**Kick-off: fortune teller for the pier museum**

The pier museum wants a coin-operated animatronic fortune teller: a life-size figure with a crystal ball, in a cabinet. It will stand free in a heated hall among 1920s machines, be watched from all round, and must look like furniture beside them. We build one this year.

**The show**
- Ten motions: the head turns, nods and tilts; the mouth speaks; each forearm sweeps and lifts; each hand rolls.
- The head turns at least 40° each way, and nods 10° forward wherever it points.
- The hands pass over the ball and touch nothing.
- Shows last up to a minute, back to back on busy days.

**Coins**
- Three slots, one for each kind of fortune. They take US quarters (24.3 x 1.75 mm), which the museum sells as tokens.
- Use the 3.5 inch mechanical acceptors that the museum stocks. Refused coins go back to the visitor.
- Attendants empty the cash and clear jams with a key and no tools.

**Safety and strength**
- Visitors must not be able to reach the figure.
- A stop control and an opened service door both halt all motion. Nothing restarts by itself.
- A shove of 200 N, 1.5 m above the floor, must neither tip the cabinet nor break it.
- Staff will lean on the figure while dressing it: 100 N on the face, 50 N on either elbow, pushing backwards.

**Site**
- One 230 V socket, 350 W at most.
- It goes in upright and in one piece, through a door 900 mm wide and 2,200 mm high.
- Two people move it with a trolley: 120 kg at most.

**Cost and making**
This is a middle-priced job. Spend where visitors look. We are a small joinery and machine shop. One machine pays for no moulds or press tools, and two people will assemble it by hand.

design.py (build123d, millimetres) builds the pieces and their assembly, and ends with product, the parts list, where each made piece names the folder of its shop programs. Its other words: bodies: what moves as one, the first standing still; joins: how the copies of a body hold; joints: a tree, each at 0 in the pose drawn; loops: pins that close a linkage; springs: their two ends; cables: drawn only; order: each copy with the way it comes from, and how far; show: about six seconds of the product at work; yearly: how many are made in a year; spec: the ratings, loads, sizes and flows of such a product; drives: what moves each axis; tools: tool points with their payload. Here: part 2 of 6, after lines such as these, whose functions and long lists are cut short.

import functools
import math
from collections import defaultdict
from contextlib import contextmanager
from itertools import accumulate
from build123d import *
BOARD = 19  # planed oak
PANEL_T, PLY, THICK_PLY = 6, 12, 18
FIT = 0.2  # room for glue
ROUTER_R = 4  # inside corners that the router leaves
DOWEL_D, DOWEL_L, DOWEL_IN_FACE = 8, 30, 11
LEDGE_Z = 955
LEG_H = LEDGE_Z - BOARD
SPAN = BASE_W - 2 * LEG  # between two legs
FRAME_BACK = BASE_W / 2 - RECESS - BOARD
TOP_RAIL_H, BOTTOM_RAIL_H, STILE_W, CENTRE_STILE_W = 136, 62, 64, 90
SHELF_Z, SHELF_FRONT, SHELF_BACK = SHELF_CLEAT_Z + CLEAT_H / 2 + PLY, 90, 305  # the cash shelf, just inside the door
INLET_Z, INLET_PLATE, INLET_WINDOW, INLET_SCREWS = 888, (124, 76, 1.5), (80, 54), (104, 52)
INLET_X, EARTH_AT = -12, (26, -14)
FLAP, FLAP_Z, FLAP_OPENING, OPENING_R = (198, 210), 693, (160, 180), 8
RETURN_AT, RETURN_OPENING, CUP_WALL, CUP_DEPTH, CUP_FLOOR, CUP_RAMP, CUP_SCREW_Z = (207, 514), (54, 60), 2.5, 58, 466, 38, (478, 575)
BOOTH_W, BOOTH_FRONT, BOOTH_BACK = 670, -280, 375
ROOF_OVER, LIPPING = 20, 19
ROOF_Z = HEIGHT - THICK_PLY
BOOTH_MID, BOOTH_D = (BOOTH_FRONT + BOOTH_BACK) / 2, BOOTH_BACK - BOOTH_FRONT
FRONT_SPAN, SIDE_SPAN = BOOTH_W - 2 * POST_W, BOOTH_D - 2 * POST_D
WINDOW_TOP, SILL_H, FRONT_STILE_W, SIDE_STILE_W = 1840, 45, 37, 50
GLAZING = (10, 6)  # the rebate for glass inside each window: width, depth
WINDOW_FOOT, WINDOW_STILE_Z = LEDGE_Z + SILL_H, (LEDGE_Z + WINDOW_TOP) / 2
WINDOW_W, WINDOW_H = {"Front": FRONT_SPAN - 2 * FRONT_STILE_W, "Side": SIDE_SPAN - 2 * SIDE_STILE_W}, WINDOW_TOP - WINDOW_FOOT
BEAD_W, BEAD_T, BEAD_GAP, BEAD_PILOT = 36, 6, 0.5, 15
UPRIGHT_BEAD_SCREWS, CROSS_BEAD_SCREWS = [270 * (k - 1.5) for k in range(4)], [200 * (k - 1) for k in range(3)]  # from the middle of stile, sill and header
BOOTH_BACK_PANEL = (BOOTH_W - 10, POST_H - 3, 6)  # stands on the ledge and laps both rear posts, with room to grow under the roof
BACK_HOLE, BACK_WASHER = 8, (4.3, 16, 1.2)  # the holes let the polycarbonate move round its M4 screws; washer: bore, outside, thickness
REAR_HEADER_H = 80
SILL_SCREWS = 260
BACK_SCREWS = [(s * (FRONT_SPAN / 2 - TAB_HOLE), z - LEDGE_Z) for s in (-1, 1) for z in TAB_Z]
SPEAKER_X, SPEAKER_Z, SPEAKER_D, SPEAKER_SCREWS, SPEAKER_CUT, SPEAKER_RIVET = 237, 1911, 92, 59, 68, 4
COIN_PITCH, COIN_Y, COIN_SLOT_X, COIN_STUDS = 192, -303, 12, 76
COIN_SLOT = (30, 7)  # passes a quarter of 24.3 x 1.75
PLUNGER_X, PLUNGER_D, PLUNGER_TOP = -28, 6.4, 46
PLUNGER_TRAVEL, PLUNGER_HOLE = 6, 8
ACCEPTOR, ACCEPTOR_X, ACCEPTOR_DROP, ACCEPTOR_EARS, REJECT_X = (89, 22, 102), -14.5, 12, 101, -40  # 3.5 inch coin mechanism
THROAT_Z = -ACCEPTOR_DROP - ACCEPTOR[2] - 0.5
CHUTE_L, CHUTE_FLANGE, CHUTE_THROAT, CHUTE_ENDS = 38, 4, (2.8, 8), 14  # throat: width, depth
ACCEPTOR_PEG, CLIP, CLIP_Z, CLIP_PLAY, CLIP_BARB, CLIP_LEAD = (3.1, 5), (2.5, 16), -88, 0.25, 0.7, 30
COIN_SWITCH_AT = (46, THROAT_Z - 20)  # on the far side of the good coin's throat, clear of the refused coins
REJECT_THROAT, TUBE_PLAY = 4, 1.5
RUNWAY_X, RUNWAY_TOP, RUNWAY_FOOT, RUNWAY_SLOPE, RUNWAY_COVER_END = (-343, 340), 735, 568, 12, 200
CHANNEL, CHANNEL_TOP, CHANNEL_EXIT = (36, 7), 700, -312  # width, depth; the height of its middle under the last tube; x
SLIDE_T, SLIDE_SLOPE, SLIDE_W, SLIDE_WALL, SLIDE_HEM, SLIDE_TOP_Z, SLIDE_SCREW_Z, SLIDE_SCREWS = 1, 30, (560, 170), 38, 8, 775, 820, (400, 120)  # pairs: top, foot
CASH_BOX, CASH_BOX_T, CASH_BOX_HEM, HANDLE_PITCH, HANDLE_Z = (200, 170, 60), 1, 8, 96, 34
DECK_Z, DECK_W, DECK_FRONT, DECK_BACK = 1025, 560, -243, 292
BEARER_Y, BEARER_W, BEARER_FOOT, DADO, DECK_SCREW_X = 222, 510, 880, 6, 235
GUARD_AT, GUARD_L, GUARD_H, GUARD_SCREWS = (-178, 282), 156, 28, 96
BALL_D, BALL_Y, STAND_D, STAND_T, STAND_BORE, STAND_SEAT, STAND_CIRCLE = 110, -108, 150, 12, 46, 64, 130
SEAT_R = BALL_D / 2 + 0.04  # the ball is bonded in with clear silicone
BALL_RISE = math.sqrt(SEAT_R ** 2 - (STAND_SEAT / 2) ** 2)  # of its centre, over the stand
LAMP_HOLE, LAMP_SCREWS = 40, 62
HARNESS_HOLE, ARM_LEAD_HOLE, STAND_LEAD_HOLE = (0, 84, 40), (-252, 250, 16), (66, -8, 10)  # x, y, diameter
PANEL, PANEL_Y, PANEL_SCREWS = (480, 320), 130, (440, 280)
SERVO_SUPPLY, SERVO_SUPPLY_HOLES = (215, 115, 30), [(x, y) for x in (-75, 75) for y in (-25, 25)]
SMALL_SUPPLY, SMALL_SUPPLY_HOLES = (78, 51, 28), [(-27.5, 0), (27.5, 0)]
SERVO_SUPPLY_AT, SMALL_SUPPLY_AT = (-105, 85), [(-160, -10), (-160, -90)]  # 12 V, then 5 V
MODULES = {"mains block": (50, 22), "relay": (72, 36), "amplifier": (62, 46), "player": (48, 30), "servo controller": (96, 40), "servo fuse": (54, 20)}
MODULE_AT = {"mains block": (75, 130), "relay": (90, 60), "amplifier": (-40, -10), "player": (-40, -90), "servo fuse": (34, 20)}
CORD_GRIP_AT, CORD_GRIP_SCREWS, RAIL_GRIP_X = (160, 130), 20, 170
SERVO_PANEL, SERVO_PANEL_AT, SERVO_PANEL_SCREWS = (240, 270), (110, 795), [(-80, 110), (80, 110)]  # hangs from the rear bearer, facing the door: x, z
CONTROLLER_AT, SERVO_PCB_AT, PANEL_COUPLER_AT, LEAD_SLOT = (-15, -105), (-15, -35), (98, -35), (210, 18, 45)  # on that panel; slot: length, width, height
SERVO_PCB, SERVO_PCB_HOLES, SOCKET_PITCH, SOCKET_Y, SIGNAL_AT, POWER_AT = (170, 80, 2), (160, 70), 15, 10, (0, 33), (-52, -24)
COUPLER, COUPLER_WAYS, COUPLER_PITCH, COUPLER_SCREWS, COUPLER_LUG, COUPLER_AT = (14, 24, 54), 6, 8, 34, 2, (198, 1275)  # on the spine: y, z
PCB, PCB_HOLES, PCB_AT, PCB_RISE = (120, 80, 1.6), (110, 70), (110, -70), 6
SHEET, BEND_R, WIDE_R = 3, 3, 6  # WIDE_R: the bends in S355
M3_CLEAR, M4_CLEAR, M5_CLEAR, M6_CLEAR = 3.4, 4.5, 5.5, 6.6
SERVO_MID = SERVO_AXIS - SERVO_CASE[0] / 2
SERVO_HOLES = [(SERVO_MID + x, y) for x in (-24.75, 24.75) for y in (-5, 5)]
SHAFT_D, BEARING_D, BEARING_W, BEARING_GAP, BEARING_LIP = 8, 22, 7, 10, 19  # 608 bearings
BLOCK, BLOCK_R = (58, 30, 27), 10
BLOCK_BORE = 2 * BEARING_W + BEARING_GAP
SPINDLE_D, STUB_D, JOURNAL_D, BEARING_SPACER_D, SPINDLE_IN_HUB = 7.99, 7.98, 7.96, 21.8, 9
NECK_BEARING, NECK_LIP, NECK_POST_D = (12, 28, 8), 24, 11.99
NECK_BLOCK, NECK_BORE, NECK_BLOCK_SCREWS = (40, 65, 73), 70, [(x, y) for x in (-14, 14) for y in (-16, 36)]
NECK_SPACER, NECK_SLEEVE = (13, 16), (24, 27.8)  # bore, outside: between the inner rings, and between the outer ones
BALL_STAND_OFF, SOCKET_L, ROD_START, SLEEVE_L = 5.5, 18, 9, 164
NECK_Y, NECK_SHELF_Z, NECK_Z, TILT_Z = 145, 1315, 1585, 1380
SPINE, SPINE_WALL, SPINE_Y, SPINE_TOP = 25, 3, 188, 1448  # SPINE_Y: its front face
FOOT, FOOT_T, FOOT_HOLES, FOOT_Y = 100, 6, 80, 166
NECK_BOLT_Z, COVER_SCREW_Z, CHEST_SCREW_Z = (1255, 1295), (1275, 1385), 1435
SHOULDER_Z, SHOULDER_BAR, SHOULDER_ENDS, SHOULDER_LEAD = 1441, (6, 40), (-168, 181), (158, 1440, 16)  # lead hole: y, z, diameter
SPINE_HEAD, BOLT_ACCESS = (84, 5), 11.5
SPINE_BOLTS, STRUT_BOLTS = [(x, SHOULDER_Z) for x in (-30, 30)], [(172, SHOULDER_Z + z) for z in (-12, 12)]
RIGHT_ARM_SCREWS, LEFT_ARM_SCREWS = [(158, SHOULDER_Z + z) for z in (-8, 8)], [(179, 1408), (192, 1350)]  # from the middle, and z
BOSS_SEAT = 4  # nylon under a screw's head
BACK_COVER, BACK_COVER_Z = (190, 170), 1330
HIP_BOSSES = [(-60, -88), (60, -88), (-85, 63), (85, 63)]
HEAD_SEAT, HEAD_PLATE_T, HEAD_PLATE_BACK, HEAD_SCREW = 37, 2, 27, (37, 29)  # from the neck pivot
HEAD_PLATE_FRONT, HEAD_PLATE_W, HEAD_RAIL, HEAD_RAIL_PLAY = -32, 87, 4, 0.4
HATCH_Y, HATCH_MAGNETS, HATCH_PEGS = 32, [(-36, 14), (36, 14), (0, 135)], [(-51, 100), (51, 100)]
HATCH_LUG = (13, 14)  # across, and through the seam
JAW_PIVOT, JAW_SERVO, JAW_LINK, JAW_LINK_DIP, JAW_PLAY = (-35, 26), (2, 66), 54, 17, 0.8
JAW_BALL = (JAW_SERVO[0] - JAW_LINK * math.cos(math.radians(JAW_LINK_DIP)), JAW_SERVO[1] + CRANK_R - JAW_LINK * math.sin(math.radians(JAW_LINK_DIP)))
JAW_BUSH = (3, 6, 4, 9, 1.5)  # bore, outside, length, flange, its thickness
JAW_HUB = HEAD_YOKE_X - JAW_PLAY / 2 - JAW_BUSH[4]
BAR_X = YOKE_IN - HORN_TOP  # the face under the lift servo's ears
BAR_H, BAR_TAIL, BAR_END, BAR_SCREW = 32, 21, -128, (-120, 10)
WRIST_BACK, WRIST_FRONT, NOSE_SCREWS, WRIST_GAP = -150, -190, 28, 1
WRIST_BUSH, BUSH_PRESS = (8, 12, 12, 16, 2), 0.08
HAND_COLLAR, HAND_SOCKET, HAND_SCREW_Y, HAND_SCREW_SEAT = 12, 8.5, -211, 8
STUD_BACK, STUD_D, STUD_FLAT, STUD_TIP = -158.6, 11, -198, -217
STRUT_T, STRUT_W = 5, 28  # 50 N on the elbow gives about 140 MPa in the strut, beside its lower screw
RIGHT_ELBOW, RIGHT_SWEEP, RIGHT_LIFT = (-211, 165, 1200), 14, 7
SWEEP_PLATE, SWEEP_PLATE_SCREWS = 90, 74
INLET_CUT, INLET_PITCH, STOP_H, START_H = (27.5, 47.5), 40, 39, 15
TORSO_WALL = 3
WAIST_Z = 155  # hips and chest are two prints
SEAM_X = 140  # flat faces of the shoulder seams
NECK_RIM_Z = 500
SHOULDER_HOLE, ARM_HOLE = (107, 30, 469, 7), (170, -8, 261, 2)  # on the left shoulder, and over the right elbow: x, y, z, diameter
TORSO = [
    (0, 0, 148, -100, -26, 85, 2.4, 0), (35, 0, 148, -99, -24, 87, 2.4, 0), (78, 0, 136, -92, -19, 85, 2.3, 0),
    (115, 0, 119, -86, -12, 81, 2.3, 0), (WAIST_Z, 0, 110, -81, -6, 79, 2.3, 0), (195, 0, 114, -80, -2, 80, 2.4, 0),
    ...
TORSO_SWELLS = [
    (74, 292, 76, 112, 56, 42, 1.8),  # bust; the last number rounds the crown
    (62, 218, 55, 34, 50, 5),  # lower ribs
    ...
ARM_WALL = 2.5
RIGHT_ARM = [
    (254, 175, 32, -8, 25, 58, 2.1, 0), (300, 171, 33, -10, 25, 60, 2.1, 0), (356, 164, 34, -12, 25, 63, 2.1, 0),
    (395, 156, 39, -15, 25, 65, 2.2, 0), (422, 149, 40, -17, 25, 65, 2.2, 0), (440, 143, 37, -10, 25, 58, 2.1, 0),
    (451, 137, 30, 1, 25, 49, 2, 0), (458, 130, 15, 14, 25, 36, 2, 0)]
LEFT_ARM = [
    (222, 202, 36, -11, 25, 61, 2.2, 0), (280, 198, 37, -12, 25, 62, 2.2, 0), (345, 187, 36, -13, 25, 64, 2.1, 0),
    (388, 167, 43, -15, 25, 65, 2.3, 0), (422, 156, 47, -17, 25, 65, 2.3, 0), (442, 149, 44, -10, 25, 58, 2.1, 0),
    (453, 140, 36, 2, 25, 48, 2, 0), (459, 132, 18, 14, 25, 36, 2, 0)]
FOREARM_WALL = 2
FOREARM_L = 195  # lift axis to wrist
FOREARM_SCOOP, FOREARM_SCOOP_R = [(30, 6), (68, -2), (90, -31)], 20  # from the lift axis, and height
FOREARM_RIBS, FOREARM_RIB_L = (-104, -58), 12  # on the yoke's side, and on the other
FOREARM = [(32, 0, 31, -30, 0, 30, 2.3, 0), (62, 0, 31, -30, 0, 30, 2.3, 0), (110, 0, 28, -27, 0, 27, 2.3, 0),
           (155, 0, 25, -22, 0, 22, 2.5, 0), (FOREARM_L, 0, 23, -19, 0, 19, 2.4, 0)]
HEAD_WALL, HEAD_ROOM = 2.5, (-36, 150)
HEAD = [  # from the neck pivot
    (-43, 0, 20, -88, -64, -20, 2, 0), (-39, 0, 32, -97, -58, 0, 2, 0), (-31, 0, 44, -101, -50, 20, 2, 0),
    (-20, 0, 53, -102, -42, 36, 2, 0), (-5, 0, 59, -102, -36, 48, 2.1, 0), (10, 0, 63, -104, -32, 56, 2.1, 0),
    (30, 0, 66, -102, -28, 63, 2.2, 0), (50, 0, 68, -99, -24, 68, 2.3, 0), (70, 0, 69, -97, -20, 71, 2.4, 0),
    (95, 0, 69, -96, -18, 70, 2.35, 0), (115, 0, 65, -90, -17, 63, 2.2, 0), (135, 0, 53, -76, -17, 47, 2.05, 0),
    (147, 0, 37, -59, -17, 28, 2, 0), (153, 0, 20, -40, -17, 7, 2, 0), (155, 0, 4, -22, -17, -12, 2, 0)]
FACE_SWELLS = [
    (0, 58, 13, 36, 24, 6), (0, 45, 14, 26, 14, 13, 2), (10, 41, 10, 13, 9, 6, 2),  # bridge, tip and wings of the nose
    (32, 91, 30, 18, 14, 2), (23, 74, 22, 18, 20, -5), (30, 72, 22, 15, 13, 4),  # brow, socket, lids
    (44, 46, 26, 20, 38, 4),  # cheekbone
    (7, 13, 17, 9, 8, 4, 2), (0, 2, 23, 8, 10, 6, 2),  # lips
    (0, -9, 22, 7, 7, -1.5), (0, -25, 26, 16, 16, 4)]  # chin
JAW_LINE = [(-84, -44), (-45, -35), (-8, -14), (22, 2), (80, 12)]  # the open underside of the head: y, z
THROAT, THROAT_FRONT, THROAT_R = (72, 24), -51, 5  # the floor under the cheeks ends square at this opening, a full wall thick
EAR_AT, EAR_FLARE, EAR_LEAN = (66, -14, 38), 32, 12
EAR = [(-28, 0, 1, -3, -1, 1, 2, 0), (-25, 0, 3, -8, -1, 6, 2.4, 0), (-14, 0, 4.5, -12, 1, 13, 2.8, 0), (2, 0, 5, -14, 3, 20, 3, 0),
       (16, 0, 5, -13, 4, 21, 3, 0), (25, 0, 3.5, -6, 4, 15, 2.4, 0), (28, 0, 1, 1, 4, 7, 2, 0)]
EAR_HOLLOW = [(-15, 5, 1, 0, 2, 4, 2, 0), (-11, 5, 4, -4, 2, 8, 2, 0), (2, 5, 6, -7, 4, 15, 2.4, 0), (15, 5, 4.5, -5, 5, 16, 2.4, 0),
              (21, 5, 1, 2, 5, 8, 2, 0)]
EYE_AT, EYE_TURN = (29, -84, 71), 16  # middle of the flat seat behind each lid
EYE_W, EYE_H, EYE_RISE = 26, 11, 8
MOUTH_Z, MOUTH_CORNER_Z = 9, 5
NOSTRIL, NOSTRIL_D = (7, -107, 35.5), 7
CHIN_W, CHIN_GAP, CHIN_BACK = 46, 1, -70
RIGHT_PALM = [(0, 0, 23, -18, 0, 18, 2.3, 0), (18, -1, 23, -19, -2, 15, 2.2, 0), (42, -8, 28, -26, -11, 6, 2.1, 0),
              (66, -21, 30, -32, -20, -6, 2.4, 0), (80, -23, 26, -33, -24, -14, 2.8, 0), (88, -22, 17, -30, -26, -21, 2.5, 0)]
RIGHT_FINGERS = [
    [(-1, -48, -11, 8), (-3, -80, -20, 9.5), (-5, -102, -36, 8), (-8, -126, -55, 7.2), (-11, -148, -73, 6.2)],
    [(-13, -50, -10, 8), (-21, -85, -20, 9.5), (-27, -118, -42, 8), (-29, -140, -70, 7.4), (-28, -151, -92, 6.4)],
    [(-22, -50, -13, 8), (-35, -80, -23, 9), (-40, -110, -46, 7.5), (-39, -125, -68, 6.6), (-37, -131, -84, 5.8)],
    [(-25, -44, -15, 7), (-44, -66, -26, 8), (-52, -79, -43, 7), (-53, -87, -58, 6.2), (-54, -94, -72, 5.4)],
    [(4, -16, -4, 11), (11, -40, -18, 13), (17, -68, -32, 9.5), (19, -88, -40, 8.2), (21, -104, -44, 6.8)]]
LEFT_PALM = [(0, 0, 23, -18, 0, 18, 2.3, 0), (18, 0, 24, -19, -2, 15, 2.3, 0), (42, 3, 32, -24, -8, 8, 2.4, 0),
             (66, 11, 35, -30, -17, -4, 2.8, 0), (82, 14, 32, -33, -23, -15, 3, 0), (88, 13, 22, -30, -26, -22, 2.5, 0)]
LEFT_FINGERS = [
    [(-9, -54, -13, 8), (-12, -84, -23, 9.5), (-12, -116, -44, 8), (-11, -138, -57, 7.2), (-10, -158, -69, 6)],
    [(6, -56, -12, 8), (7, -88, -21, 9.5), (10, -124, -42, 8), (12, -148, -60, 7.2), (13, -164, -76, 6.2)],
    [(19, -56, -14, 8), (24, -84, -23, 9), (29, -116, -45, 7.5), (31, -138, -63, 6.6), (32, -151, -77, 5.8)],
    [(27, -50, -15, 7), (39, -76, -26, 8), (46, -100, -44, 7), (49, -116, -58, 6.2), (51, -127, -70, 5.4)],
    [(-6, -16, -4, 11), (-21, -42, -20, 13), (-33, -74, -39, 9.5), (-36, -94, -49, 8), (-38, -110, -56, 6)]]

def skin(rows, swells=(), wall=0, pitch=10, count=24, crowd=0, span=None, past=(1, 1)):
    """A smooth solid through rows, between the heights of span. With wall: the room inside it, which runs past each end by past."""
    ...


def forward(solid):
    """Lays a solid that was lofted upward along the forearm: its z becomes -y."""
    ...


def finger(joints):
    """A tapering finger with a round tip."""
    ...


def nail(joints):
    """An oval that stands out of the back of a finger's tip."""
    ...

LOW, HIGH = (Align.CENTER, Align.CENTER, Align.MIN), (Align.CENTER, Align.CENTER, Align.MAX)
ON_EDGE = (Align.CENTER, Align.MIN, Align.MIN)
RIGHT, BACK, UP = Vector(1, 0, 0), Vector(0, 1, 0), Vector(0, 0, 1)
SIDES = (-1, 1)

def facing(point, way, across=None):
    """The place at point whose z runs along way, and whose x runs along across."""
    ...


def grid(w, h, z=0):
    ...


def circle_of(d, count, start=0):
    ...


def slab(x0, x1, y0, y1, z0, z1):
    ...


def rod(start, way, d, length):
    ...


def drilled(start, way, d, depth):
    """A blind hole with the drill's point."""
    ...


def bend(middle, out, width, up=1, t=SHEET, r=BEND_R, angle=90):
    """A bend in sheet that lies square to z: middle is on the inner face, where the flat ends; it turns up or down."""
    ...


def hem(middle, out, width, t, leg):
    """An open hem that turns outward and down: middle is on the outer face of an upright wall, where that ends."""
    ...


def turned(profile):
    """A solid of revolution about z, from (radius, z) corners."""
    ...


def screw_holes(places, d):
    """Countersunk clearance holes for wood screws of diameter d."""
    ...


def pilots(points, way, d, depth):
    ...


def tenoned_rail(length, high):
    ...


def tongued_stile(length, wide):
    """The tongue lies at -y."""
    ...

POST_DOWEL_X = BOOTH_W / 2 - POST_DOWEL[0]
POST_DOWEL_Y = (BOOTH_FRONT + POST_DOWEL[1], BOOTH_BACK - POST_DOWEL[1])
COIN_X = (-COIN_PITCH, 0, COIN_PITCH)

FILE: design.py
def window_stile(wide):
    length = WINDOW_TOP - LEDGE_Z
    blank = tongued_stile(length, wide)
    with BuildPart() as stile:
        add(blank)
        with Locations((0, wide - GLAZING[0])):
            Box(length, *GLAZING, align=ON_EDGE, mode=Mode.SUBTRACT)
        add(pilots([(x, wide - BEAD_W / 2, 0) for x in UPRIGHT_BEAD_SCREWS], UP, 3, BEAD_PILOT), mode=Mode.SUBTRACT)
    return stile.part


def make_front_window_stile():
    return window_stile(FRONT_STILE_W)


def make_side_window_stile():
    return window_stile(SIDE_STILE_W)


def sill(length):
    """Its ends lap into the stiles' rebates."""
    wide, deep = GLAZING
    with BuildPart() as rail:
        with Locations((0, 0, deep)):
            Box(length, SILL_H, BOARD - deep, align=ON_EDGE)
        Box(length + 2 * (wide - FIT), SILL_H - wide, deep, align=ON_EDGE)
        add(pilots([(s * SILL_SCREWS / 2, 0, BOARD / 2) for s in SIDES], BACK, 4, 23), mode=Mode.SUBTRACT)
        add(pilots([(x, SILL_H - BEAD_W / 2, 0) for x in CROSS_BEAD_SCREWS], UP, 3, BEAD_PILOT), mode=Mode.SUBTRACT)
    return rail.part


def make_front_sill():
    return sill(WINDOW_W["Front"])


def make_side_sill():
    return sill(WINDOW_W["Side"])


def window_header(span, stile):
    """Its rebate stops over those of the stiles."""
    blank, (wide, deep) = tenoned_rail(span, ROOF_Z - WINDOW_TOP), GLAZING
    with BuildPart() as header:
        add(blank)
        with BuildSketch():
            RectangleRounded(span - 2 * (stile - wide), 2 * wide, ROUTER_R)
        extrude(amount=deep, mode=Mode.SUBTRACT)
        add(pilots([(x, BEAD_W / 2, 0) for x in CROSS_BEAD_SCREWS], UP, 3, BEAD_PILOT), mode=Mode.SUBTRACT)
    return header.part


def make_front_header():
    blank = window_header(FRONT_SPAN, FRONT_STILE_W)
    with BuildPart() as header:
        add(blank)
        with Locations(*[(s * SPEAKER_X, SPEAKER_Z - WINDOW_TOP, BOARD) for s in SIDES]):
            Hole(SPEAKER_CUT / 2)
            with GridLocations(SPEAKER_SCREWS, SPEAKER_SCREWS, 2, 2):
                add(pilots([(0, 0, 0)], -UP, 3, 14), mode=Mode.SUBTRACT)
    return header.part


def make_side_header():
    return window_header(SIDE_SPAN, SIDE_STILE_W)


def make_rear_header():
    return tenoned_rail(FRONT_SPAN, REAR_HEADER_H)


def glazing_bead(start, end, screws):
    with BuildPart() as bead:
        add(slab(start, end, -BEAD_W / 2, BEAD_W / 2, 0, BEAD_T))
        screw_holes([(x, 0, BEAD_T) for x in screws], 3)
    return bead.part


def make_upright_bead():
    """Its foot lies at -x, and its origin on the middle of the stile."""
    return glazing_bead(WINDOW_FOOT - BEAD_W - WINDOW_STILE_Z, WINDOW_TOP + BEAD_W - WINDOW_STILE_Z, UPRIGHT_BEAD_SCREWS)


def cross_bead(kind):
    half = WINDOW_W[kind] / 2 - BEAD_GAP
    return glazing_bead(-half, half, CROSS_BEAD_SCREWS)


def make_front_bead():
    return cross_bead("Front")


def make_side_bead():
    return cross_bead("Side")


def make_booth_back():
    """A fixed guard (ISO 14120), with its foot on y = 0."""
    with BuildPart() as back:
        Box(*BOOTH_BACK_PANEL, align=ON_EDGE)
        with Locations(*BACK_SCREWS):
            Hole(BACK_HOLE / 2)
    return back.part


ROOF_CORE = (BOOTH_W + 2 * (ROOF_OVER - LIPPING), BOOTH_D + 2 * (ROOF_OVER - LIPPING))


def make_roof():
    with BuildPart() as roof:
        Box(*ROOF_CORE, THICK_PLY, align=LOW)
        add([drilled((s * POST_DOWEL_X, y - BOOTH_MID, 0), UP, DOWEL_D, DOWEL_IN_FACE + 1) for s in SIDES for y in POST_DOWEL_Y], mode=Mode.SUBTRACT)
    return roof.part


def lipping(length):
    with BuildPart() as strip:
        Box(length, LIPPING, THICK_PLY, align=ON_EDGE)
    return strip.part


def make_long_lipping():
    return lipping(BOOTH_W + 2 * ROOF_OVER)


def make_short_lipping():
    return lipping(ROOF_CORE[1])


def module_holes(name):
    return [(s * (MODULES[name][0] / 2 - 4), 0) for s in SIDES]


SWEEP_PLATE_HOLES = circle_of(SWEEP_PLATE_SCREWS * math.sqrt(2), 4)


def make_deck():
    """Its underside lies on z = 0."""
    ex, ey, _ = RIGHT_ELBOW
    with BuildPart() as deck:
        with BuildSketch():
            with Locations((0, (DECK_FRONT + DECK_BACK) / 2)):
                Rectangle(DECK_W, DECK_BACK - DECK_FRONT)
            with Locations((ex - SERVO_MID, ey)):  # the right arm's bearing block hangs here
                RectangleRounded(BLOCK[0] + 3, BLOCK[1] + 3, BLOCK_R - 4, mode=Mode.SUBTRACT)
            for x, y, d in (HARNESS_HOLE, ARM_LEAD_HOLE, STAND_LEAD_HOLE, (0, BALL_Y, LAMP_HOLE), (0, BALL_Y + STAND_CIRCLE / 2, M5_CLEAR)):
                with Locations((x, y)):
                    Circle(d / 2, mode=Mode.SUBTRACT)
            with Locations((0, FOOT_Y)), GridLocations(FOOT_HOLES, FOOT_HOLES, 2, 2):
                Circle(M6_CLEAR / 2, mode=Mode.SUBTRACT)
            with Locations((0, BALL_Y)), GridLocations(STAND_CIRCLE, 0, 2, 1):
                Circle(M5_CLEAR / 2, mode=Mode.SUBTRACT)
        extrude(amount=THICK_PLY)
        screw_holes(grid(2 * DECK_SCREW_X, 2 * BEARER_Y, THICK_PLY), 4)
        from_below = [(x, NECK_Y + y) for x, y in HIP_BOSSES] + [(GUARD_AT[0] + s * GUARD_SCREWS / 2, GUARD_AT[1]) for s in SIDES]
        screw_holes([facing((x, y, 0), -UP) for x, y in from_below], 4)
        with Locations(*[facing((ex + x, ey + y, 0), -UP) for x, y in SWEEP_PLATE_HOLES]):
            CounterSinkHole(M3_CLEAR / 2, 3.45, counter_sink_angle=90)  # ISO 10642 M3
        add(pilots([(0, BALL_Y + s * LAMP_SCREWS / 2, 0) for s in SIDES], UP, 2.9, 13), mode=Mode.SUBTRACT)
    return deck.part


def make_deck_guard():
    with BuildPart() as guard:
        Box(GUARD_L, BOARD, GUARD_H, align=LOW)
        add(pilots([(s * GUARD_SCREWS / 2, 0, 0) for s in SIDES], UP, 4, 23), mode=Mode.SUBTRACT)
    return guard.part


SUPPLY_SCREWS = [(SERVO_SUPPLY_AT[0] + x, SERVO_SUPPLY_AT[1] + y) for x, y in SERVO_SUPPLY_HOLES] + [(a + x, b + y) for a, b in SMALL_SUPPLY_AT for x, y in SMALL_SUPPLY_HOLES]
MODULE_SCREWS = [(a + x, b + y) for name, (a, b) in MODULE_AT.items() for x, y in module_holes(name)] + [(CORD_GRIP_AT[0], CORD_GRIP_AT[1] + s * CORD_GRIP_SCREWS / 2) for s in SIDES]
PCB_SCREWS = [(PCB_AT[0] + x, PCB_AT[1] + y) for x, y, _ in grid(*PCB_HOLES)]
SUPPLY_SINK = 5  # the supplies' screws lie this deep in the panel's underside, and reach 3 into the cases


def make_electrical_panel():
    with BuildPart() as panel:
        Box(*PANEL, PLY, align=LOW)
        screw_holes(grid(*PANEL_SCREWS, PLY), 4)
        with Locations(*[facing((x, y, 0), -UP) for x, y in SUPPLY_SCREWS]):
            CounterBoreHole(M3_CLEAR / 2, ROUTER_R, SUPPLY_SINK)
        with Locations(*[(x, y, PLY) for x, y in MODULE_SCREWS + PCB_SCREWS]):
            Hole(1)
    return panel.part


CONTROLLER_SCREWS = [(CONTROLLER_AT[0] + x, CONTROLLER_AT[1] + y) for x, y in module_holes("servo controller")]
SERVO_PCB_SCREWS = [(SERVO_PCB_AT[0] + x, SERVO_PCB_AT[1] + y) for x, y, _ in grid(*SERVO_PCB_HOLES)]
PANEL_COUPLER_SCREWS = [(PANEL_COUPLER_AT[0] + x, PANEL_COUPLER_AT[1] + y) for x, y in circle_of(COUPLER_SCREWS, 2, 90)]


def make_servo_panel():
    with BuildPart() as panel:
        with BuildSketch():
            Rectangle(*SERVO_PANEL)
            with Locations((0, LEAD_SLOT[2])):
                SlotOverall(*LEAD_SLOT[:2], mode=Mode.SUBTRACT)
        extrude(amount=PLY)
        screw_holes([(x, y, PLY) for x, y in SERVO_PANEL_SCREWS], 4)
        with Locations(*[(x, y, PLY) for x, y in CONTROLLER_SCREWS + SERVO_PCB_SCREWS + PANEL_COUPLER_SCREWS]):
            Hole(1)
    return panel.part


def make_ball_stand():
    r = STAND_D / 2
    with BuildPart() as stand:
        add(turned([(STAND_BORE / 2, 0), (r, 0), (r, STAND_T - 1), (r - 1, STAND_T), (STAND_BORE / 2, STAND_T)]))
        with Locations((0, 0, STAND_T + BALL_RISE)):
            Sphere(SEAT_R, mode=Mode.SUBTRACT)
        with Locations((0, 0, STAND_T)), PolarLocations(STAND_CIRCLE / 2, 8):
            Hole(M5_CLEAR / 2)
    return stand.part


COIN_SWITCH_HOLES = [(-11.1, -5.15), (11.1, 5.15)]  # V3 microswitch
CHUTE_WALL = 2
ACCEPTOR_HOLES = [(ACCEPTOR_X + s * ACCEPTOR_EARS / 2, -ACCEPTOR_DROP - ACCEPTOR[2] / 2) for s in SIDES]


TUBE = (COIN_SLOT[0] + 2 + 2 * CHUTE_WALL, COIN_SLOT[1] + 2 * CHUTE_WALL)  # outside the chute's throats


def acceptor_clip(s):
    """Stands out of the chute's back plate; its barb slopes both ways, so that the acceptor comes out with a pull."""
    (thick, high), face, back = CLIP, ACCEPTOR[0] / 2 + CLIP_PLAY, ACCEPTOR[1] / 2
    reach, foot = CLIP_PLAY + CLIP_BARB, back - CLIP_PLAY + 0.05
    tip = foot + reach + 1 + 2 * reach / math.tan(math.radians(CLIP_LEAD))
    corners = [(face, -back), (face, foot), (face - reach, foot + reach), (face - reach, foot + reach + 1), (face + reach, tip), (face + thick, tip), (face + thick, -back)]
    with BuildSketch(Plane.XY.offset(CLIP_Z)) as shape:
        Polygon(*[(ACCEPTOR_X + s * x, y) for x, y in corners][::-s], align=None)
    return extrude(shape.sketch, amount=high / 2, both=True, mode=Mode.PRIVATE)

def make_coin_chute():
    """Hangs under the ledge from z = 0, and carries the acceptor. One throat leads a good coin onto the switch's wire, which swings between the cheeks;
    the tube beside it takes refused coins to the runway."""
    w, d, (throat, funnel) = COIN_SLOT[0] + 2, COIN_SLOT[1], CHUTE_THROAT
    (sx, sz), seat, half = COIN_SWITCH_AT, -ACCEPTOR[1] / 2, ACCEPTOR_EARS / 2 + 6
    ways = [(COIN_SLOT_X, 0, ACCEPTOR_DROP - 0.5, throat), (COIN_SLOT_X, THROAT_Z, CHUTE_L, throat), (REJECT_X, THROAT_Z, LEG_H + THROAT_Z - RUNWAY_TOP - 2, REJECT_THROAT)]
    clips = [acceptor_clip(s) for s in SIDES]
    with BuildPart() as chute:
        with BuildSketch():
            RectangleRounded(COIN_STUDS + 16, 2 * (CHUTE_FLANGE - seat), 4)
            with GridLocations(COIN_STUDS, 0, 2, 1):
                Circle(M4_CLEAR / 2, mode=Mode.SUBTRACT)
            with Locations((PLUNGER_X, 0)):
                Circle(PLUNGER_HOLE / 2, mode=Mode.SUBTRACT)
        extrude(amount=-CHUTE_FLANGE)
        add(slab(ACCEPTOR_X - half, ACCEPTOR_X + half, seat - CHUTE_FLANGE, seat, 0, THROAT_Z - funnel))  # back plate
        r, length = ACCEPTOR_PEG[0] / 2, ACCEPTOR_PEG[1]
        with Locations(*[facing((x, seat, z), BACK) for x, z in ACCEPTOR_HOLES]):
            add(turned([(0, 0), (r, 0), (r, length - 2), (r - 0.8, length), (0, length)]))
        add(clips)
        add(slab(REJECT_X - TUBE[0] / 2, sx + 16, seat - CHUTE_WALL, -5.2, THROAT_Z, sz - 10))  # pad for the throats and the switch
        for x, top, length, narrow in ways:
            with Locations((x, 0, top)):
                Box(*TUBE, length, align=HIGH)
            with BuildSketch(Plane.YZ.offset(x)):
                side = [(d / 2, top), (narrow / 2, top - funnel), (narrow / 2, top - length)]
                Polygon(*[(-y, z) for y, z in side], *reversed(side), align=None)
            extrude(amount=w / 2, both=True, mode=Mode.SUBTRACT)
        with Locations((COIN_SLOT_X, 0, THROAT_Z - CHUTE_ENDS)):
            Box(TUBE[0], throat, CHUTE_L, align=HIGH, mode=Mode.SUBTRACT)
        add([rod((sx - x, -5.2, sz + z), -BACK, 2.3, 8) for x, z in COIN_SWITCH_HOLES], mode=Mode.SUBTRACT)
    return chute.part


REJECTS = [x + REJECT_X for x in COIN_X]
RUNWAY_FALL = math.tan(math.radians(RUNWAY_SLOPE))
RUNWAY_KNEE = 2 * CHANNEL_EXIT - RUNWAY_X[0]  # its foot is level round the exit


def channel_at(x, under=0):
    """The middle of the runway's channel, or so far under it."""
    return x, CHANNEL_TOP - (REJECTS[-1] - x) * RUNWAY_FALL - under


CHANNEL_RUNS = [*[((x, RUNWAY_TOP), channel_at(x)) for x in REJECTS], (channel_at(REJECTS[-1]), channel_at(CHANNEL_EXIT)), (channel_at(CHANNEL_EXIT), (CHANNEL_EXIT, RUNWAY_FOOT))]
RUNWAY_SCREWS = [(x - COIN_PITCH / 2, RUNWAY_TOP - 18) for x in REJECTS] + [channel_at(x, 29) for x in REJECTS]


def runway_outline(end):
    start = RUNWAY_X[0]
    return [(start, RUNWAY_TOP), (start, RUNWAY_FOOT), (RUNWAY_KNEE, RUNWAY_FOOT), (end, RUNWAY_FOOT + (end - RUNWAY_KNEE) * RUNWAY_FALL), (end, RUNWAY_TOP)]


def make_runway():
    """Seen from the front, with its channel on z = 0. Its ends are glued behind the front legs."""
    wide, deep = CHANNEL
    with BuildPart() as runway:
        with BuildSketch():
            Polygon(*runway_outline(RUNWAY_X[1]), align=None)
            holes(RUNWAY_SCREWS, 2.1)
        extrude(amount=PLY)
        with BuildSketch():
            for a, b in CHANNEL_RUNS:
                SlotCenterPoint(((a[0] + b[0]) / 2, (a[1] + b[1]) / 2), b, wide)
        extrude(amount=deep, mode=Mode.SUBTRACT)
    return runway.part


def make_runway_cover():
    """Its screws come out, to clear a jam."""
    with BuildPart() as cover:
        with BuildSketch():
            Polygon(*runway_outline(RUNWAY_COVER_END), align=None)
        extrude(amount=-PANEL_T)
        screw_holes([facing((x, z, -PANEL_T), -UP) for x, z in RUNWAY_SCREWS], 3)
    return cover.part


CUP_SCREWS = [((SPAN - STILE_W) / 2, z) for z in CUP_SCREW_Z]


def make_return_cup():
    """In the coordinates of the right side's frame. A coin drops in at the top and slides down the ramp; the collar lines the panel's opening."""
    (x, z), t, front, top = RETURN_AT, CUP_WALL, SPAN / 2 - 0.5, RUNWAY_FOOT - 2
    back, knee = (x + s * (RETURN_OPENING[0] / 2 + 7) for s in SIDES)
    middle = -FRAME_BACK - CHANNEL_EXIT
    with BuildPart() as cup:
        with BuildSketch() as shape:
            Polygon((back, top), (back, CUP_FLOOR), (knee, CUP_FLOOR), (front, CUP_FLOOR + (front - knee) * math.tan(math.radians(CUP_RAMP))), (front, top), align=None)
        extrude(amount=-CUP_DEPTH)
        with BuildSketch():  # lugs
            SlotCenterPoint((CUP_SCREWS[0][0], sum(CUP_SCREW_Z) / 2), CUP_SCREWS[0], 14)
            holes(CUP_SCREWS, M3_CLEAR)
        extrude(amount=-t)
        with BuildSketch(), Locations(RETURN_AT):
            RectangleRounded(*[size + 2 * t for size in RETURN_OPENING], OPENING_R + t)
        extrude(amount=PANEL_T)
        with BuildSketch(Plane.XY.offset(-t)):
            add(shape.sketch)
            offset(amount=-t)
        extrude(amount=2 * t - CUP_DEPTH, mode=Mode.SUBTRACT)
        with BuildSketch(Plane.XY.offset(-t)), Locations(RETURN_AT):
            RectangleRounded(*RETURN_OPENING, OPENING_R)
        extrude(amount=t + PANEL_T, mode=Mode.SUBTRACT)
        add(slab(front - t, front - t - TUBE[1], top - t, top, middle - CHANNEL[0] / 2 - 4, middle + CHANNEL[0] / 2 + 4), mode=Mode.SUBTRACT)
    return cup.part


SLIDE_SIN, SLIDE_COS = math.sin(math.radians(SLIDE_SLOPE)), math.cos(math.radians(SLIDE_SLOPE))
SLIDE = Pos(0, 2 * SLIDE_T * (1 - SLIDE_SIN) - FRAME_BACK, SLIDE_TOP_Z) * Rot(-SLIDE_SLOPE, 0, 0)
SLIDE_L = (SHELF_FRONT - SLIDE.position.Y - SLIDE_T * (2 - SLIDE_SIN)) / SLIDE_COS


def make_coin_slide():
    """Lies on z = 0 and falls along y. Its flange is screwed to the top rail, and its leg, which stops the cash box, to the shelf."""
    t, (top, foot), turn, relief = SLIDE_T, (w / 2 for w in SLIDE_W), 90 - SLIDE_SLOPE, 12
    flange = bend((0, 0, t), -BACK, 2 * top, 1, t, t, turn)
    leg = bend((0, SLIDE_L, 0), BACK, 2 * foot, -1, t, t, turn)
    upright, start, end = SLIDE.inverse(), SLIDE_TOP_Z + 2 * t * SLIDE_COS, SLIDE_TOP_Z - SLIDE_L * SLIDE_SIN - t * SLIDE_COS
    flats = [slab(-top, top, -FRAME_BACK, t - FRAME_BACK, start, SLIDE_SCREW_Z + 10), slab(-foot, foot, SHELF_FRONT - t, SHELF_FRONT, end, SHELF_Z - PLY - 2)]
    screws = [rod((s * pitch / 2, y, z), BACK, M3_CLEAR, t) for s in SIDES
              for pitch, y, z in zip(SLIDE_SCREWS, (-FRAME_BACK, SHELF_FRONT - t), (SLIDE_SCREW_Z, SHELF_Z - PLY / 2))]
    with BuildPart() as slide:
        with BuildSketch():
            Polygon((-top, 0), (top, 0), (foot, SLIDE_L), (-foot, SLIDE_L), align=None)
            with Locations(*[(x, (COIN_Y - SLIDE.position.Y - t / 2 * SLIDE_SIN) / SLIDE_COS) for x in REJECTS]):  # the chutes' tubes pass here
                RectangleRounded(TUBE[0] + 2 * TUBE_PLAY, (TUBE[1] + 2 * TUBE_PLAY) / SLIDE_COS, TUBE_PLAY, mode=Mode.SUBTRACT)
        extrude(amount=t)
        add([flange, leg, *[upright * flat for flat in flats]])
        for s in SIDES:
            edge = Vector(s * (foot - top), SLIDE_L)
            middle, out, length = Vector(s * (top + foot) / 2, SLIDE_L / 2, t), edge.normalized().cross(UP) * s, edge.length - 2 * relief
            add(bend(middle, out, length, t=t, r=t))
            add(facing(middle, UP, out) * slab(t, 2 * t, -length / 2, length / 2, t, SLIDE_WALL))
            add(hem(middle + out * 2 * t + UP * SLIDE_WALL, out, length, t, SLIDE_HEM))  # an arm reaches over it
        add([upright * hole for hole in screws], mode=Mode.SUBTRACT)
    return slide.part


def make_cash_box():
    length, wide, high = CASH_BOX
    t = CASH_BOX_T
    x, y, relief = length / 2 - 2 * t, wide / 2 - 2 * t, 1
    with BuildPart() as box:
        Box(2 * x, 2 * (y - relief), t, align=LOW)
        Box(2 * (x - relief), 2 * y, t, align=LOW)
        for s in SIDES:
            add([bend((s * x, 0, t), RIGHT * s, 2 * (y - relief), t=t, r=t), slab(s * (x + t), s * length / 2, relief - y, y - relief, 2 * t, high),
                 hem((s * length / 2, 0, high), RIGHT * s, 2 * (y - relief), t, CASH_BOX_HEM)])
            add([bend((0, s * y, t), BACK * s, 2 * (x - relief), t=t, r=t), slab(relief - x, x - relief, s * (y + t), s * wide / 2, 2 * t, high),
                 hem((0, s * wide / 2, high), BACK * s, 2 * (x - relief), t, CASH_BOX_HEM)])
        add([rod((s * HANDLE_PITCH / 2, y, HANDLE_Z), BACK, M4_CLEAR, 2 * t) for s in SIDES], mode=Mode.SUBTRACT)
    return box.part


def make_inlet_plate():
    with BuildPart() as plate:
        with BuildSketch():
            RectangleRounded(*INLET_PLATE[:2], 4)
            with Locations((INLET_X, 0)):
                RectangleRounded(*INLET_CUT, 1, mode=Mode.SUBTRACT)  # IEC 60320 C14 inlet with switch and fuse
                with GridLocations(INLET_PITCH, 0, 2, 1):
                    Circle(M3_CLEAR / 2, mode=Mode.SUBTRACT)
            with Locations(EARTH_AT):
                Circle(M4_CLEAR / 2, mode=Mode.SUBTRACT)
            with GridLocations(*INLET_SCREWS, 2, 2):
                Circle(M3_CLEAR / 2, mode=Mode.SUBTRACT)
        extrude(amount=INLET_PLATE[2])
    return plate.part


def bare_board(size, screws):
    with BuildPart() as board:
        with BuildSketch():
            Rectangle(*size[:2])
            with GridLocations(*screws, 2, 2):
                Circle(1.6, mode=Mode.SUBTRACT)
        extrude(amount=size[2])
    return board.part


def make_control_board():
    return bare_board(PCB, PCB_HOLES)


def make_servo_board():
    return bare_board(SERVO_PCB, SERVO_PCB_HOLES)


# ================================================================ the mannequin's shells
# Hips, chest and upper arms have their origin on the deck, under the neck; the head's is the neck pivot.
def torso(wall=0, span=(WAIST_Z, NECK_RIM_Z), past=(1, 1)):
    return skin(TORSO, TORSO_SWELLS, wall, pitch=7, count=72, crowd=0.3, span=span, past=past)


def make_hips():
    lap, boss = 10, 20
    room = torso(TORSO_WALL, (0, WAIST_Z))
    room = room.cut(*[rod((x, y, -2), UP, 18, boss + 2) for x, y in HIP_BOSSES], slab(-200, 200, -200, 200, WAIST_Z - 6, WAIST_Z + 2))
    with BuildPart() as hips:
        add(torso(span=(0, WAIST_Z)))
        add(room, mode=Mode.SUBTRACT)
        add(torso(TORSO_WALL + 0.25, (WAIST_Z - 3, WAIST_Z + lap), (0, 0)))  # the chest slips over this lap, and lifts off once its screw and the shoulder bar are out
        add(torso(2 * TORSO_WALL, (WAIST_Z - 9, WAIST_Z + lap + 3)), mode=Mode.SUBTRACT)
        add([rod((x, y, 0), UP, 3.1, boss - 3) for x, y in HIP_BOSSES], mode=Mode.SUBTRACT)
    return hips.part


SPINE_BACK = SPINE_Y + SPINE - NECK_Y


def screw_well(x, y, z, clear, head):
    """From behind: room for a screw's head, and its hole through the seat that bears at y."""
    return [rod((x, y - 1, z), BACK, clear, 10), rod((x, y + BOSS_SEAT, z), BACK, head, 60)]


def bolt_access(x, z):
    """From behind: an M6 screw and its key pass through the shell, and don't touch it."""
    return rod((x, SPINE_Y - NECK_Y, z - DECK_Z), BACK, BOLT_ACCESS, 60)


def shoulder_opening(s):
    """The slot that keys a shell on the shoulder bar."""
    (thick, high), y, z = SHOULDER_BAR, SPINE_Y - NECK_Y, SHOULDER_Z - DECK_Z
    return slab(s * (SEAM_X - 8), s * (SEAM_X + ARM_WALL + 1), y - thick - 0.3, y + 0.3, z - high / 2 - 0.3, z + high / 2 + 0.3)


def shoulder_lead_hole():
    y, z, d = SHOULDER_LEAD
    return rod((SEAM_X - 8, y - NECK_Y, z - DECK_Z), RIGHT, d, 16)


def cover_cut(gap):
    with BuildSketch(Plane.XZ.offset(-150)) as shape:
        with Locations((0, BACK_COVER_Z - DECK_Z)):
            RectangleRounded(BACK_COVER[0] + 2 * gap, BACK_COVER[1] + 2 * gap, 20 + gap)
    return extrude(shape.sketch, amount=110, mode=Mode.PRIVATE)


@functools.cache
def whole_chest():
    bosses = [rod((0, SPINE_BACK, z - DECK_Z), BACK, 15, 60) for z in (*COVER_SCREW_Z, CHEST_SCREW_Z)]
    inside = SEAM_X - TORSO_WALL
    room = (torso(TORSO_WALL) & slab(-inside, inside, -200, 200, 0, 600)).cut(*bosses)
    with BuildPart() as chest:
        add(torso() & slab(-SEAM_X, SEAM_X, -200, 200, 0, 600))
        add(room, mode=Mode.SUBTRACT)
    return chest.part


def make_chest():
    shell, hatch = whole_chest(), cover_cut(0.4)
    with BuildPart() as chest:
        add(shell)
        add([hatch, *map(shoulder_opening, SIDES), shoulder_lead_hole(), *[bolt_access(*at) for at in SPINE_BOLTS]], mode=Mode.SUBTRACT)
        add(rod(Vector(SHOULDER_HOLE[:3]) + UP * 6, -UP, SHOULDER_HOLE[3], 14), mode=Mode.SUBTRACT)
        add(screw_well(0, SPINE_BACK, CHEST_SCREW_Z - DECK_Z, M3_CLEAR, 7.8), mode=Mode.SUBTRACT)
    return chest.part


def make_back_cover():
    shell, hatch = whole_chest(), cover_cut(0)
    with BuildPart() as cover:
        add(shell)
        add(hatch, mode=Mode.INTERSECT)
        for z in COVER_SCREW_Z:
            add(screw_well(0, SPINE_BACK, z - DECK_Z, M3_CLEAR, 7.8), mode=Mode.SUBTRACT)
    return cover.part


def upper_arm(rows, seat, bosses, screws, clear, head):
    """A shell at +x, open below; screws from behind draw its bosses onto y = seat."""
    room = skin(rows, wall=ARM_WALL, pitch=7, span=(rows[0][0], rows[-2][0]), past=(1, -ARM_WALL))
    room = (room & slab(SEAM_X + ARM_WALL, 300, -100, 100, 0, 600)).cut(*bosses)
    with BuildPart() as arm:
        add(skin(rows, pitch=7) & slab(SEAM_X, 300, -100, 100, 0, 600))
        add(room, mode=Mode.SUBTRACT)
        add(shoulder_opening(1), mode=Mode.SUBTRACT)
        for x, z in screws:
            add(screw_well(x, seat, z - DECK_Z, clear, head), mode=Mode.SUBTRACT)
    return arm.part


def make_right_upper_arm():
    """The bar's end carries this shell alone."""
    seat, middle, (x, y, z, d) = SPINE_Y - NECK_Y, SHOULDER_Z - DECK_Z, ARM_HOLE
    boss = slab(SEAM_X, RIGHT_ARM_SCREWS[0][0] + 9, seat, 100, middle - 16, middle + 16)
    shell = upper_arm(RIGHT_ARM, seat, [boss], RIGHT_ARM_SCREWS, M4_CLEAR, 9.6)
    with BuildPart() as arm:
        mirror(shell, about=Plane.YZ)
        add(rod((-x, y - 3, z), BACK, d, 9), mode=Mode.SUBTRACT)
    return arm.part


def make_left_upper_arm():
    seat = SPINE_Y + STRUT_T - NECK_Y
    shell = upper_arm(LEFT_ARM, seat, [rod((x, seat, z - DECK_Z), BACK, 15, 60) for x, z in LEFT_ARM_SCREWS], LEFT_ARM_SCREWS, M3_CLEAR, 7.8)
    with BuildPart() as arm:
        add(shell)
        add([shoulder_lead_hole(), *[bolt_access(*at) for at in STRUT_BOLTS]], mode=Mode.SUBTRACT)
    return arm.part


def make_forearm_shell():
    """Its origin lies on the lift axis, and the yoke's floor at -z. Two ribs guide it on the forearm bar."""
    ribs = [slab(BAR_X - SHEET - 2.3, BAR_X + 2.3, y, y + FOREARM_RIB_L, s * (BAR_H / 2 - 2), s * 40) for s, y in zip(SIDES, FOREARM_RIBS)]
    room = forward(skin(FOREARM, wall=FOREARM_WALL, pitch=16)).cut(slab(-40, 40, WRIST_FRONT, -FOREARM_L - 2, -40, 40), *ribs)
    rim = [(-y, z) for y, z in FOREARM_SCOOP]
    with BuildPart() as shell:
        add(forward(skin(FOREARM, pitch=16)))
        add(room, mode=Mode.SUBTRACT)
        add(slab(BAR_X - SHEET - 0.3, BAR_X + 0.3, FOREARM_RIBS[0] - 2, 0, -BAR_H / 2 - 0.3, BAR_H / 2 + 0.3), mode=Mode.SUBTRACT)
        with BuildSketch(Plane.YZ) as scoop:
            Polygon((0, rim[0][1]), *rim, (0, rim[-1][1]), align=None)
            fillet(scoop.vertices().sort_by_distance((*rim[1], 0))[0], FOREARM_SCOOP_R)
        extrude(amount=40, both=True, mode=Mode.SUBTRACT)
        with Locations(facing((0, -FOREARM_L, 0), -BACK, RIGHT)):
            Hole(HAND_COLLAR / 2 + 0.7, 6)
            with GridLocations(NOSE_SCREWS, 0, 2, 1):
                CounterBoreHole(1.7, 3.1, NOSE_SINK, 6)
        add(rod((0, WRIST_FRONT, 0), -BACK, WRIST_BUSH[3] + 0.6, WRIST_BUSH[4] + 0.3), mode=Mode.SUBTRACT)  # shuts in the bush's flange
    return shell.part


NOSE_SINK = 2.6
HAND_Y = -FOREARM_L - WRIST_GAP


def sculpted_hand(palm, fingers):
    collar = WRIST_FRONT - WRIST_BUSH[4] - 0.5 - HAND_Y
    socket = rod((0, collar, (HAND_SOCKET - JOURNAL_D) / 2), -BACK, HAND_SOCKET, collar + HAND_Y - STUD_TIP + 1)
    socket = socket.cut(slab(-5, 5, STUD_FLAT - HAND_Y - 1, -30, SHAFT_D / 2 - STUD_FLAT_DEEP + 0.4, 6))
    y, nails = HAND_SCREW_Y - HAND_Y, [nail(joints) for joints in fingers]
    with BuildPart() as part:
        add(forward(skin(palm, pitch=6.5)))
        for joints in fingers:
            add(finger(joints))
        add(nails)
        add(rod((0, -1, 0), BACK, HAND_COLLAR, collar + 1))  # runs against the wrist bush
        add(socket, mode=Mode.SUBTRACT)
        add([rod((0, y, 0), -UP, M3_CLEAR, 10), rod((0, y, -HAND_SCREW_SEAT), -UP, 6.2, 16)], mode=Mode.SUBTRACT)  # a screw under the wrist
    return part.part


def make_right_hand():
    return sculpted_hand(RIGHT_PALM, RIGHT_FINGERS)


def make_left_hand():
    return sculpted_hand(LEFT_PALM, LEFT_FINGERS)


def eye_place(s):
    x, y, z = EYE_AT
    return Pos(s * x, y, z) * Rot(0, 0, s * EYE_TURN) * Rot(90, 0, 0)


def almond(w, h):
    with BuildSketch() as shape:
        with BuildLine():
            for s in SIDES:
                ThreePointArc((-w / 2 - 1, 0), (0, s * h / 2), (w / 2 + 1, 0))
        make_face()
        fillet(shape.vertices(), 1.5)
    return shape.sketch


@functools.cache
def head_skin():
    return skin(HEAD, FACE_SWELLS, pitch=2.8, count=80, crowd=0.62)


@functools.cache
def head_room():
    soft = [swell for swell in FACE_SWELLS if swell[2] > 21 and len(swell) == 6]  # nose and lips are solid
    return skin(HEAD, soft, HEAD_WALL, pitch=6, count=48, crowd=0.5, span=HEAD_ROOM, past=(-2, -2))


def under_jaw_line():
    with BuildSketch(Plane.YZ) as shape:
        with BuildLine():
            Spline(*JAW_LINE)
            Polyline(JAW_LINE[-1], (JAW_LINE[-1][0], -60), (JAW_LINE[0][0], -60), JAW_LINE[0])
        make_face()
    return extrude(shape.sketch, amount=100, both=True, mode=Mode.PRIVATE)


def chin_cut(gap, back):
    """Between the two upright cuts, under the line of the mouth."""
    x = CHIN_W / 2 + gap
    with BuildSketch(Plane.XZ.offset(-back)) as shape:
        with BuildLine():
            ThreePointArc((-x, MOUTH_CORNER_Z + gap), (0, MOUTH_Z + gap), (x, MOUTH_CORNER_Z + gap))
            Polyline((x, MOUTH_CORNER_Z + gap), (x, -60), (-x, -60), (-x, MOUTH_CORNER_Z + gap))
        make_face()
    return extrude(shape.sketch, amount=100, mode=Mode.PRIVATE)


def hatch_lug(x, z):
    """Stands in from the skull's wall, on both sides of the hatch's seam, and holds a magnet or a peg."""
    wide, deep = HATCH_LUG
    with BuildSketch(Plane.XZ.offset(-HATCH_Y)) as shape:
        SlotCenterPoint((1.3 * x, z) if x else (0, z + wide), (x, z), wide)
    return extrude(shape.sketch, amount=deep / 2, both=True, mode=Mode.PRIVATE)


@functools.cache
def whole_head():
    sx, sz = HEAD_SCREW
    seat = HEAD_SEAT + SHEET
    relief = slab(-50, 50, HEAD_PLATE_BACK - 3, HEAD_PLATE_BACK, seat - 3, seat)  # for the head plate's bends
    top, edge = seat + HEAD_PLATE_T + HEAD_RAIL_PLAY, HEAD_PLATE_W / 2 + HEAD_RAIL_PLAY
    groove = slab(-edge, edge, HEAD_PLATE_FRONT - 1, HEAD_PLATE_BACK, seat, top)  # the shell slides onto the head plate
    lugs = [slab(s * (sx - 6), s * 80, 8, HEAD_PLATE_BACK, sz - 7, seat).fuse(slab(s * sx, s * 80, HEAD_PLATE_FRONT, HEAD_PLATE_BACK, seat - HEAD_RAIL, top + HEAD_RAIL)).cut(relief, groove)
            for s in SIDES]
    pads = [Solid.make_box(EYE_W + 10, EYE_H + 10, 30, Plane((-EYE_W / 2 - 5, -EYE_H / 2 - 5, 0))).moved(eye_place(s)) for s in SIDES]
    room, below = head_room().cut(*lugs, *pads, *[hatch_lug(x, z) for x, z in HATCH_MAGNETS + HATCH_PEGS]), under_jaw_line()
    ear = skin(EAR, pitch=4, count=16).cut(skin(EAR_HOLLOW, pitch=4, count=16)).moved(Pos(EAR_AT) * Rot(-EAR_LEAN, 0, -EAR_FLARE))
    with BuildPart() as head:
        add(head_skin())
        add([ear, ear.mirror(Plane.YZ)])
        add(room, mode=Mode.SUBTRACT)
        add(below, mode=Mode.SUBTRACT)
        add([rod((x, HATCH_Y - 3, z), BACK, 6.5, 6) for x, z in HATCH_MAGNETS], mode=Mode.SUBTRACT)
    return head.part


def make_head():
    shell, mouth = whole_head(), chin_cut(CHIN_GAP, -40)
    lid = extrude(almond(EYE_W + 0.6, EYE_H + 0.6), amount=25)
    with BuildPart() as head:
        add(shell)
        add([slab(-100, 100, HATCH_Y, 100, -60, 200), mouth, *[lid.moved(eye_place(s)) for s in SIDES]], mode=Mode.SUBTRACT)
        with BuildSketch(Plane.XY.offset(HEAD_ROOM[0])), Locations((0, THROAT_FRONT)):
            RectangleRounded(*THROAT, THROAT_R, align=(Align.CENTER, Align.MIN))
        extrude(amount=2 * HEAD_WALL, both=True, mode=Mode.SUBTRACT)
        add([rod((s * HEAD_SCREW[0], HEAD_PLATE_BACK, HEAD_SCREW[1]), -BACK, 2.3, 12) for s in SIDES], mode=Mode.SUBTRACT)
        add([rod((x, HATCH_Y, z), -BACK, 4.5, 5) for x, z in HATCH_PEGS], mode=Mode.SUBTRACT)
        with Locations(*[(s * NOSTRIL[0], *NOSTRIL[1:]) for s in SIDES]):
            Sphere(NOSTRIL_D / 2, rotation=(0, 90, 0), mode=Mode.SUBTRACT)
    return head.part


def make_skull_hatch():
    shell = whole_head()
    with BuildPart() as hatch:
        add(shell)
        add(slab(-100, 100, HATCH_Y, 100, -60, 200), mode=Mode.INTERSECT)
        add([rod((x, HATCH_Y + 1, z), -BACK, 4, 5) for x, z in HATCH_PEGS])
    return hatch.part

def make_jaw():
    """Lower lip and chin, on two arms from the hub; the lever takes the servo's link."""
    (py, pz), (by, bz) = JAW_PIVOT, JAW_BALL
    with BuildPart(mode=Mode.PRIVATE) as arms:
        for s in SIDES:
            with BuildSketch(Plane.YZ.offset(s * 15)):
                Polygon((py, pz + 4), (-78, -6), (-112, -8), (-112, -24), (-76, -24), (py + 3, pz - 4), align=None)
            extrude(amount=1.5, both=True)
    keep, room = chin_cut(0, CHIN_BACK).fuse(*arms.solids()), head_room().cut(*arms.solids())
    with BuildPart() as jaw:
        add(head_skin() & keep)
        add(room, mode=Mode.SUBTRACT)
        add(rod((-JAW_HUB, py, pz), RIGHT, 11, 2 * JAW_HUB))
        with BuildSketch(Plane.YZ.offset(-BALL_STAND_OFF)):
            Polygon((py, pz - 4), (py, pz + 4), (by + 3, pz + 8), (by + 4, bz), (by - 5, bz), (by - 8, pz + 3), align=None)
            with Locations(JAW_BALL):
                Circle(5.5)
                Circle(M3_CLEAR / 2, mode=Mode.SUBTRACT)
        extrude(amount=-JAW_LEVER_T)
        add(rod((-JAW_HUB, py, pz), RIGHT, JAW_BUSH[1] - BUSH_PRESS, 2 * JAW_HUB), mode=Mode.SUBTRACT)  # reamed; the yoke's cheeks keep the bushes in
    return jaw.part


JAW_LEVER_T, EYE_BACK = 5, 8


def make_eye():
    """Goes in from inside the head; its flange seats on z = 0, and a 5 mm lamp sits in its back."""
    shape, dome = almond(EYE_W, EYE_H), 22
    with BuildPart() as eye:
        extrude(shape, amount=EYE_RISE)
        with Locations((0, 0, EYE_RISE - dome - 0.2)):
            Sphere(dome, rotation=(90, 0, 0), mode=Mode.INTERSECT)
        with BuildSketch():
            SlotOverall(EYE_W + 5, EYE_H + 5)
        extrude(amount=-2)
        Cylinder(4.5, EYE_BACK, align=HIGH)
        add(rod((0, 0, -EYE_BACK), UP, 5.3, 8.2), mode=Mode.SUBTRACT)
    return eye.part


# ================================================================ the skeleton and its joints
def make_spine():
    """Stands on its foot, with its front face on y = 0."""
    foot = DECK_Z + FOOT_T
    with BuildPart() as spine:
        with BuildSketch(), Locations((0, SPINE / 2)):
            RectangleRounded(SPINE, SPINE, SPINE_WALL + 1)
            RectangleRounded(SPINE - 2 * SPINE_WALL, SPINE - 2 * SPINE_WALL, 1, mode=Mode.SUBTRACT)
        extrude(amount=SPINE_TOP - foot)
        add([rod((0, 0, z - foot), BACK, M5_CLEAR, SPINE) for z in NECK_BOLT_Z], mode=Mode.SUBTRACT)
        add([rod((0, SPINE, z - foot), -BACK, 3, SPINE_WALL + 1) for z in (*COVER_SCREW_Z, CHEST_SCREW_Z)], mode=Mode.SUBTRACT)  # M3
        y, z = COUPLER_AT[0] - SPINE_Y, COUPLER_AT[1] - foot
        add([rod((-SPINE / 2, y, z + s * COUPLER_SCREWS / 2), RIGHT, 3, SPINE) for s in SIDES], mode=Mode.SUBTRACT)  # M3
    return spine.part


def make_spine_foot():
    with BuildPart() as foot:
        with BuildSketch():
            RectangleRounded(FOOT, FOOT + 6, 8)
            with GridLocations(FOOT_HOLES, FOOT_HOLES, 2, 2):
                Circle(M6_CLEAR / 2, mode=Mode.SUBTRACT)
        extrude(amount=FOOT_T)
    return foot.part


def make_spine_head():
    """Straddles the spine's top, level with its front face, and is welded down both sides from behind."""
    (wide, thick), high = SPINE_HEAD, SHOULDER_BAR[1]
    with BuildPart() as head:
        with BuildSketch():
            RectangleRounded(wide, high, 5)
            with Locations((0, SPINE_TOP - SHOULDER_Z)):
                Rectangle(SPINE + FIT, high, align=(Align.CENTER, Align.MAX), mode=Mode.SUBTRACT)
            holes([(x, z - SHOULDER_Z) for x, z in SPINE_BOLTS], M6_CLEAR)
        extrude(amount=thick)
    return head.part


def make_shoulder_bar():
    """Its back lies on y = 0."""
    thick, high = SHOULDER_BAR
    with BuildPart() as bar:
        add(slab(*SHOULDER_ENDS, -thick, 0, -high / 2, high / 2))
        add([rod((x, 0, z - SHOULDER_Z), -BACK, 6, thick) for x, z in SPINE_BOLTS + STRUT_BOLTS], mode=Mode.SUBTRACT)  # M6
        add([rod((-x, 0, z - SHOULDER_Z), -BACK, 4, thick) for x, z in RIGHT_ARM_SCREWS], mode=Mode.SUBTRACT)  # M4
    return bar.part


def make_bearing_block():
    """Two 608 bearings go in from z = 0; the tapped holes of both ends have a servo's pattern."""
    with BuildPart() as block:
        with BuildSketch(), Locations((SERVO_MID, 0)):
            RectangleRounded(*BLOCK[:2], BLOCK_R)
        extrude(amount=-BLOCK[2])
        add(turned([(0, 0), (BEARING_D / 2 + 0.5, 0), (BEARING_D / 2, -0.5), (BEARING_D / 2, -BLOCK_BORE), (BEARING_LIP / 2, -BLOCK_BORE),
                    (BEARING_LIP / 2, -BLOCK[2]), (0, -BLOCK[2])]), mode=Mode.SUBTRACT)  # 22 H7
        for z, way in ((0, -UP), (-BLOCK[2], UP)):
            add([rod((x, y, z), way, 3, BLOCK_THREAD) for x, y in SERVO_HOLES], mode=Mode.SUBTRACT)  # M3
        with Locations(*SERVO_HOLES):
            Hole(1.25)
    return block.part


BLOCK_THREAD = 9
NECK_BOLT_THREAD, NECK_BOLT_DRILL, NECK_SCREW_DRILL = 18, 22, 12


def make_neck_block():
    """Bolted to the spine, with its top on z = 0, from where two 6001 bearings go in."""
    (wide, deep, high), back, r = NECK_BLOCK, SPINE_Y - NECK_Y, NECK_BEARING[1] / 2
    with BuildPart() as block:
        add(slab(-wide / 2, wide / 2, back - deep, back, 0, -high))
        add(turned([(0, 0), (r + 0.5, 0), (r, -0.5), (r, -NECK_BORE), (NECK_LIP / 2, -NECK_BORE), (NECK_LIP / 2, -high), (0, -high)]), mode=Mode.SUBTRACT)  # 28 H7
        for x, y in NECK_BLOCK_SCREWS:  # M3
            add([rod((x, y, 0), -UP, 3, BLOCK_THREAD), drilled((x, y, 0), -UP, 2.5, NECK_SCREW_DRILL)], mode=Mode.SUBTRACT)
        for z in NECK_BOLT_Z:  # M5
            mouth = (0, back, z - NECK_SHELF_Z + SHEET)
            add([rod(mouth, -BACK, 5, NECK_BOLT_THREAD), drilled(mouth, -BACK, 4.2, NECK_BOLT_DRILL)], mode=Mode.SUBTRACT)
    return block.part


def between_neck_bearings(bore, outside):
    with BuildPart() as spacer:
        Cylinder(outside / 2, NECK_BORE - 2 * NECK_BEARING[2], align=LOW)
        Hole(bore / 2)
    return spacer.part


def make_neck_spacer():
    return between_neck_bearings(*NECK_SPACER)


def make_neck_sleeve():
    return between_neck_bearings(*NECK_SLEEVE)


def make_bearing_spacer():
    with BuildPart() as spacer:
        Cylinder(BEARING_SPACER_D / 2, BEARING_GAP, align=LOW)
        Hole(BEARING_LIP / 2)
    return spacer.part
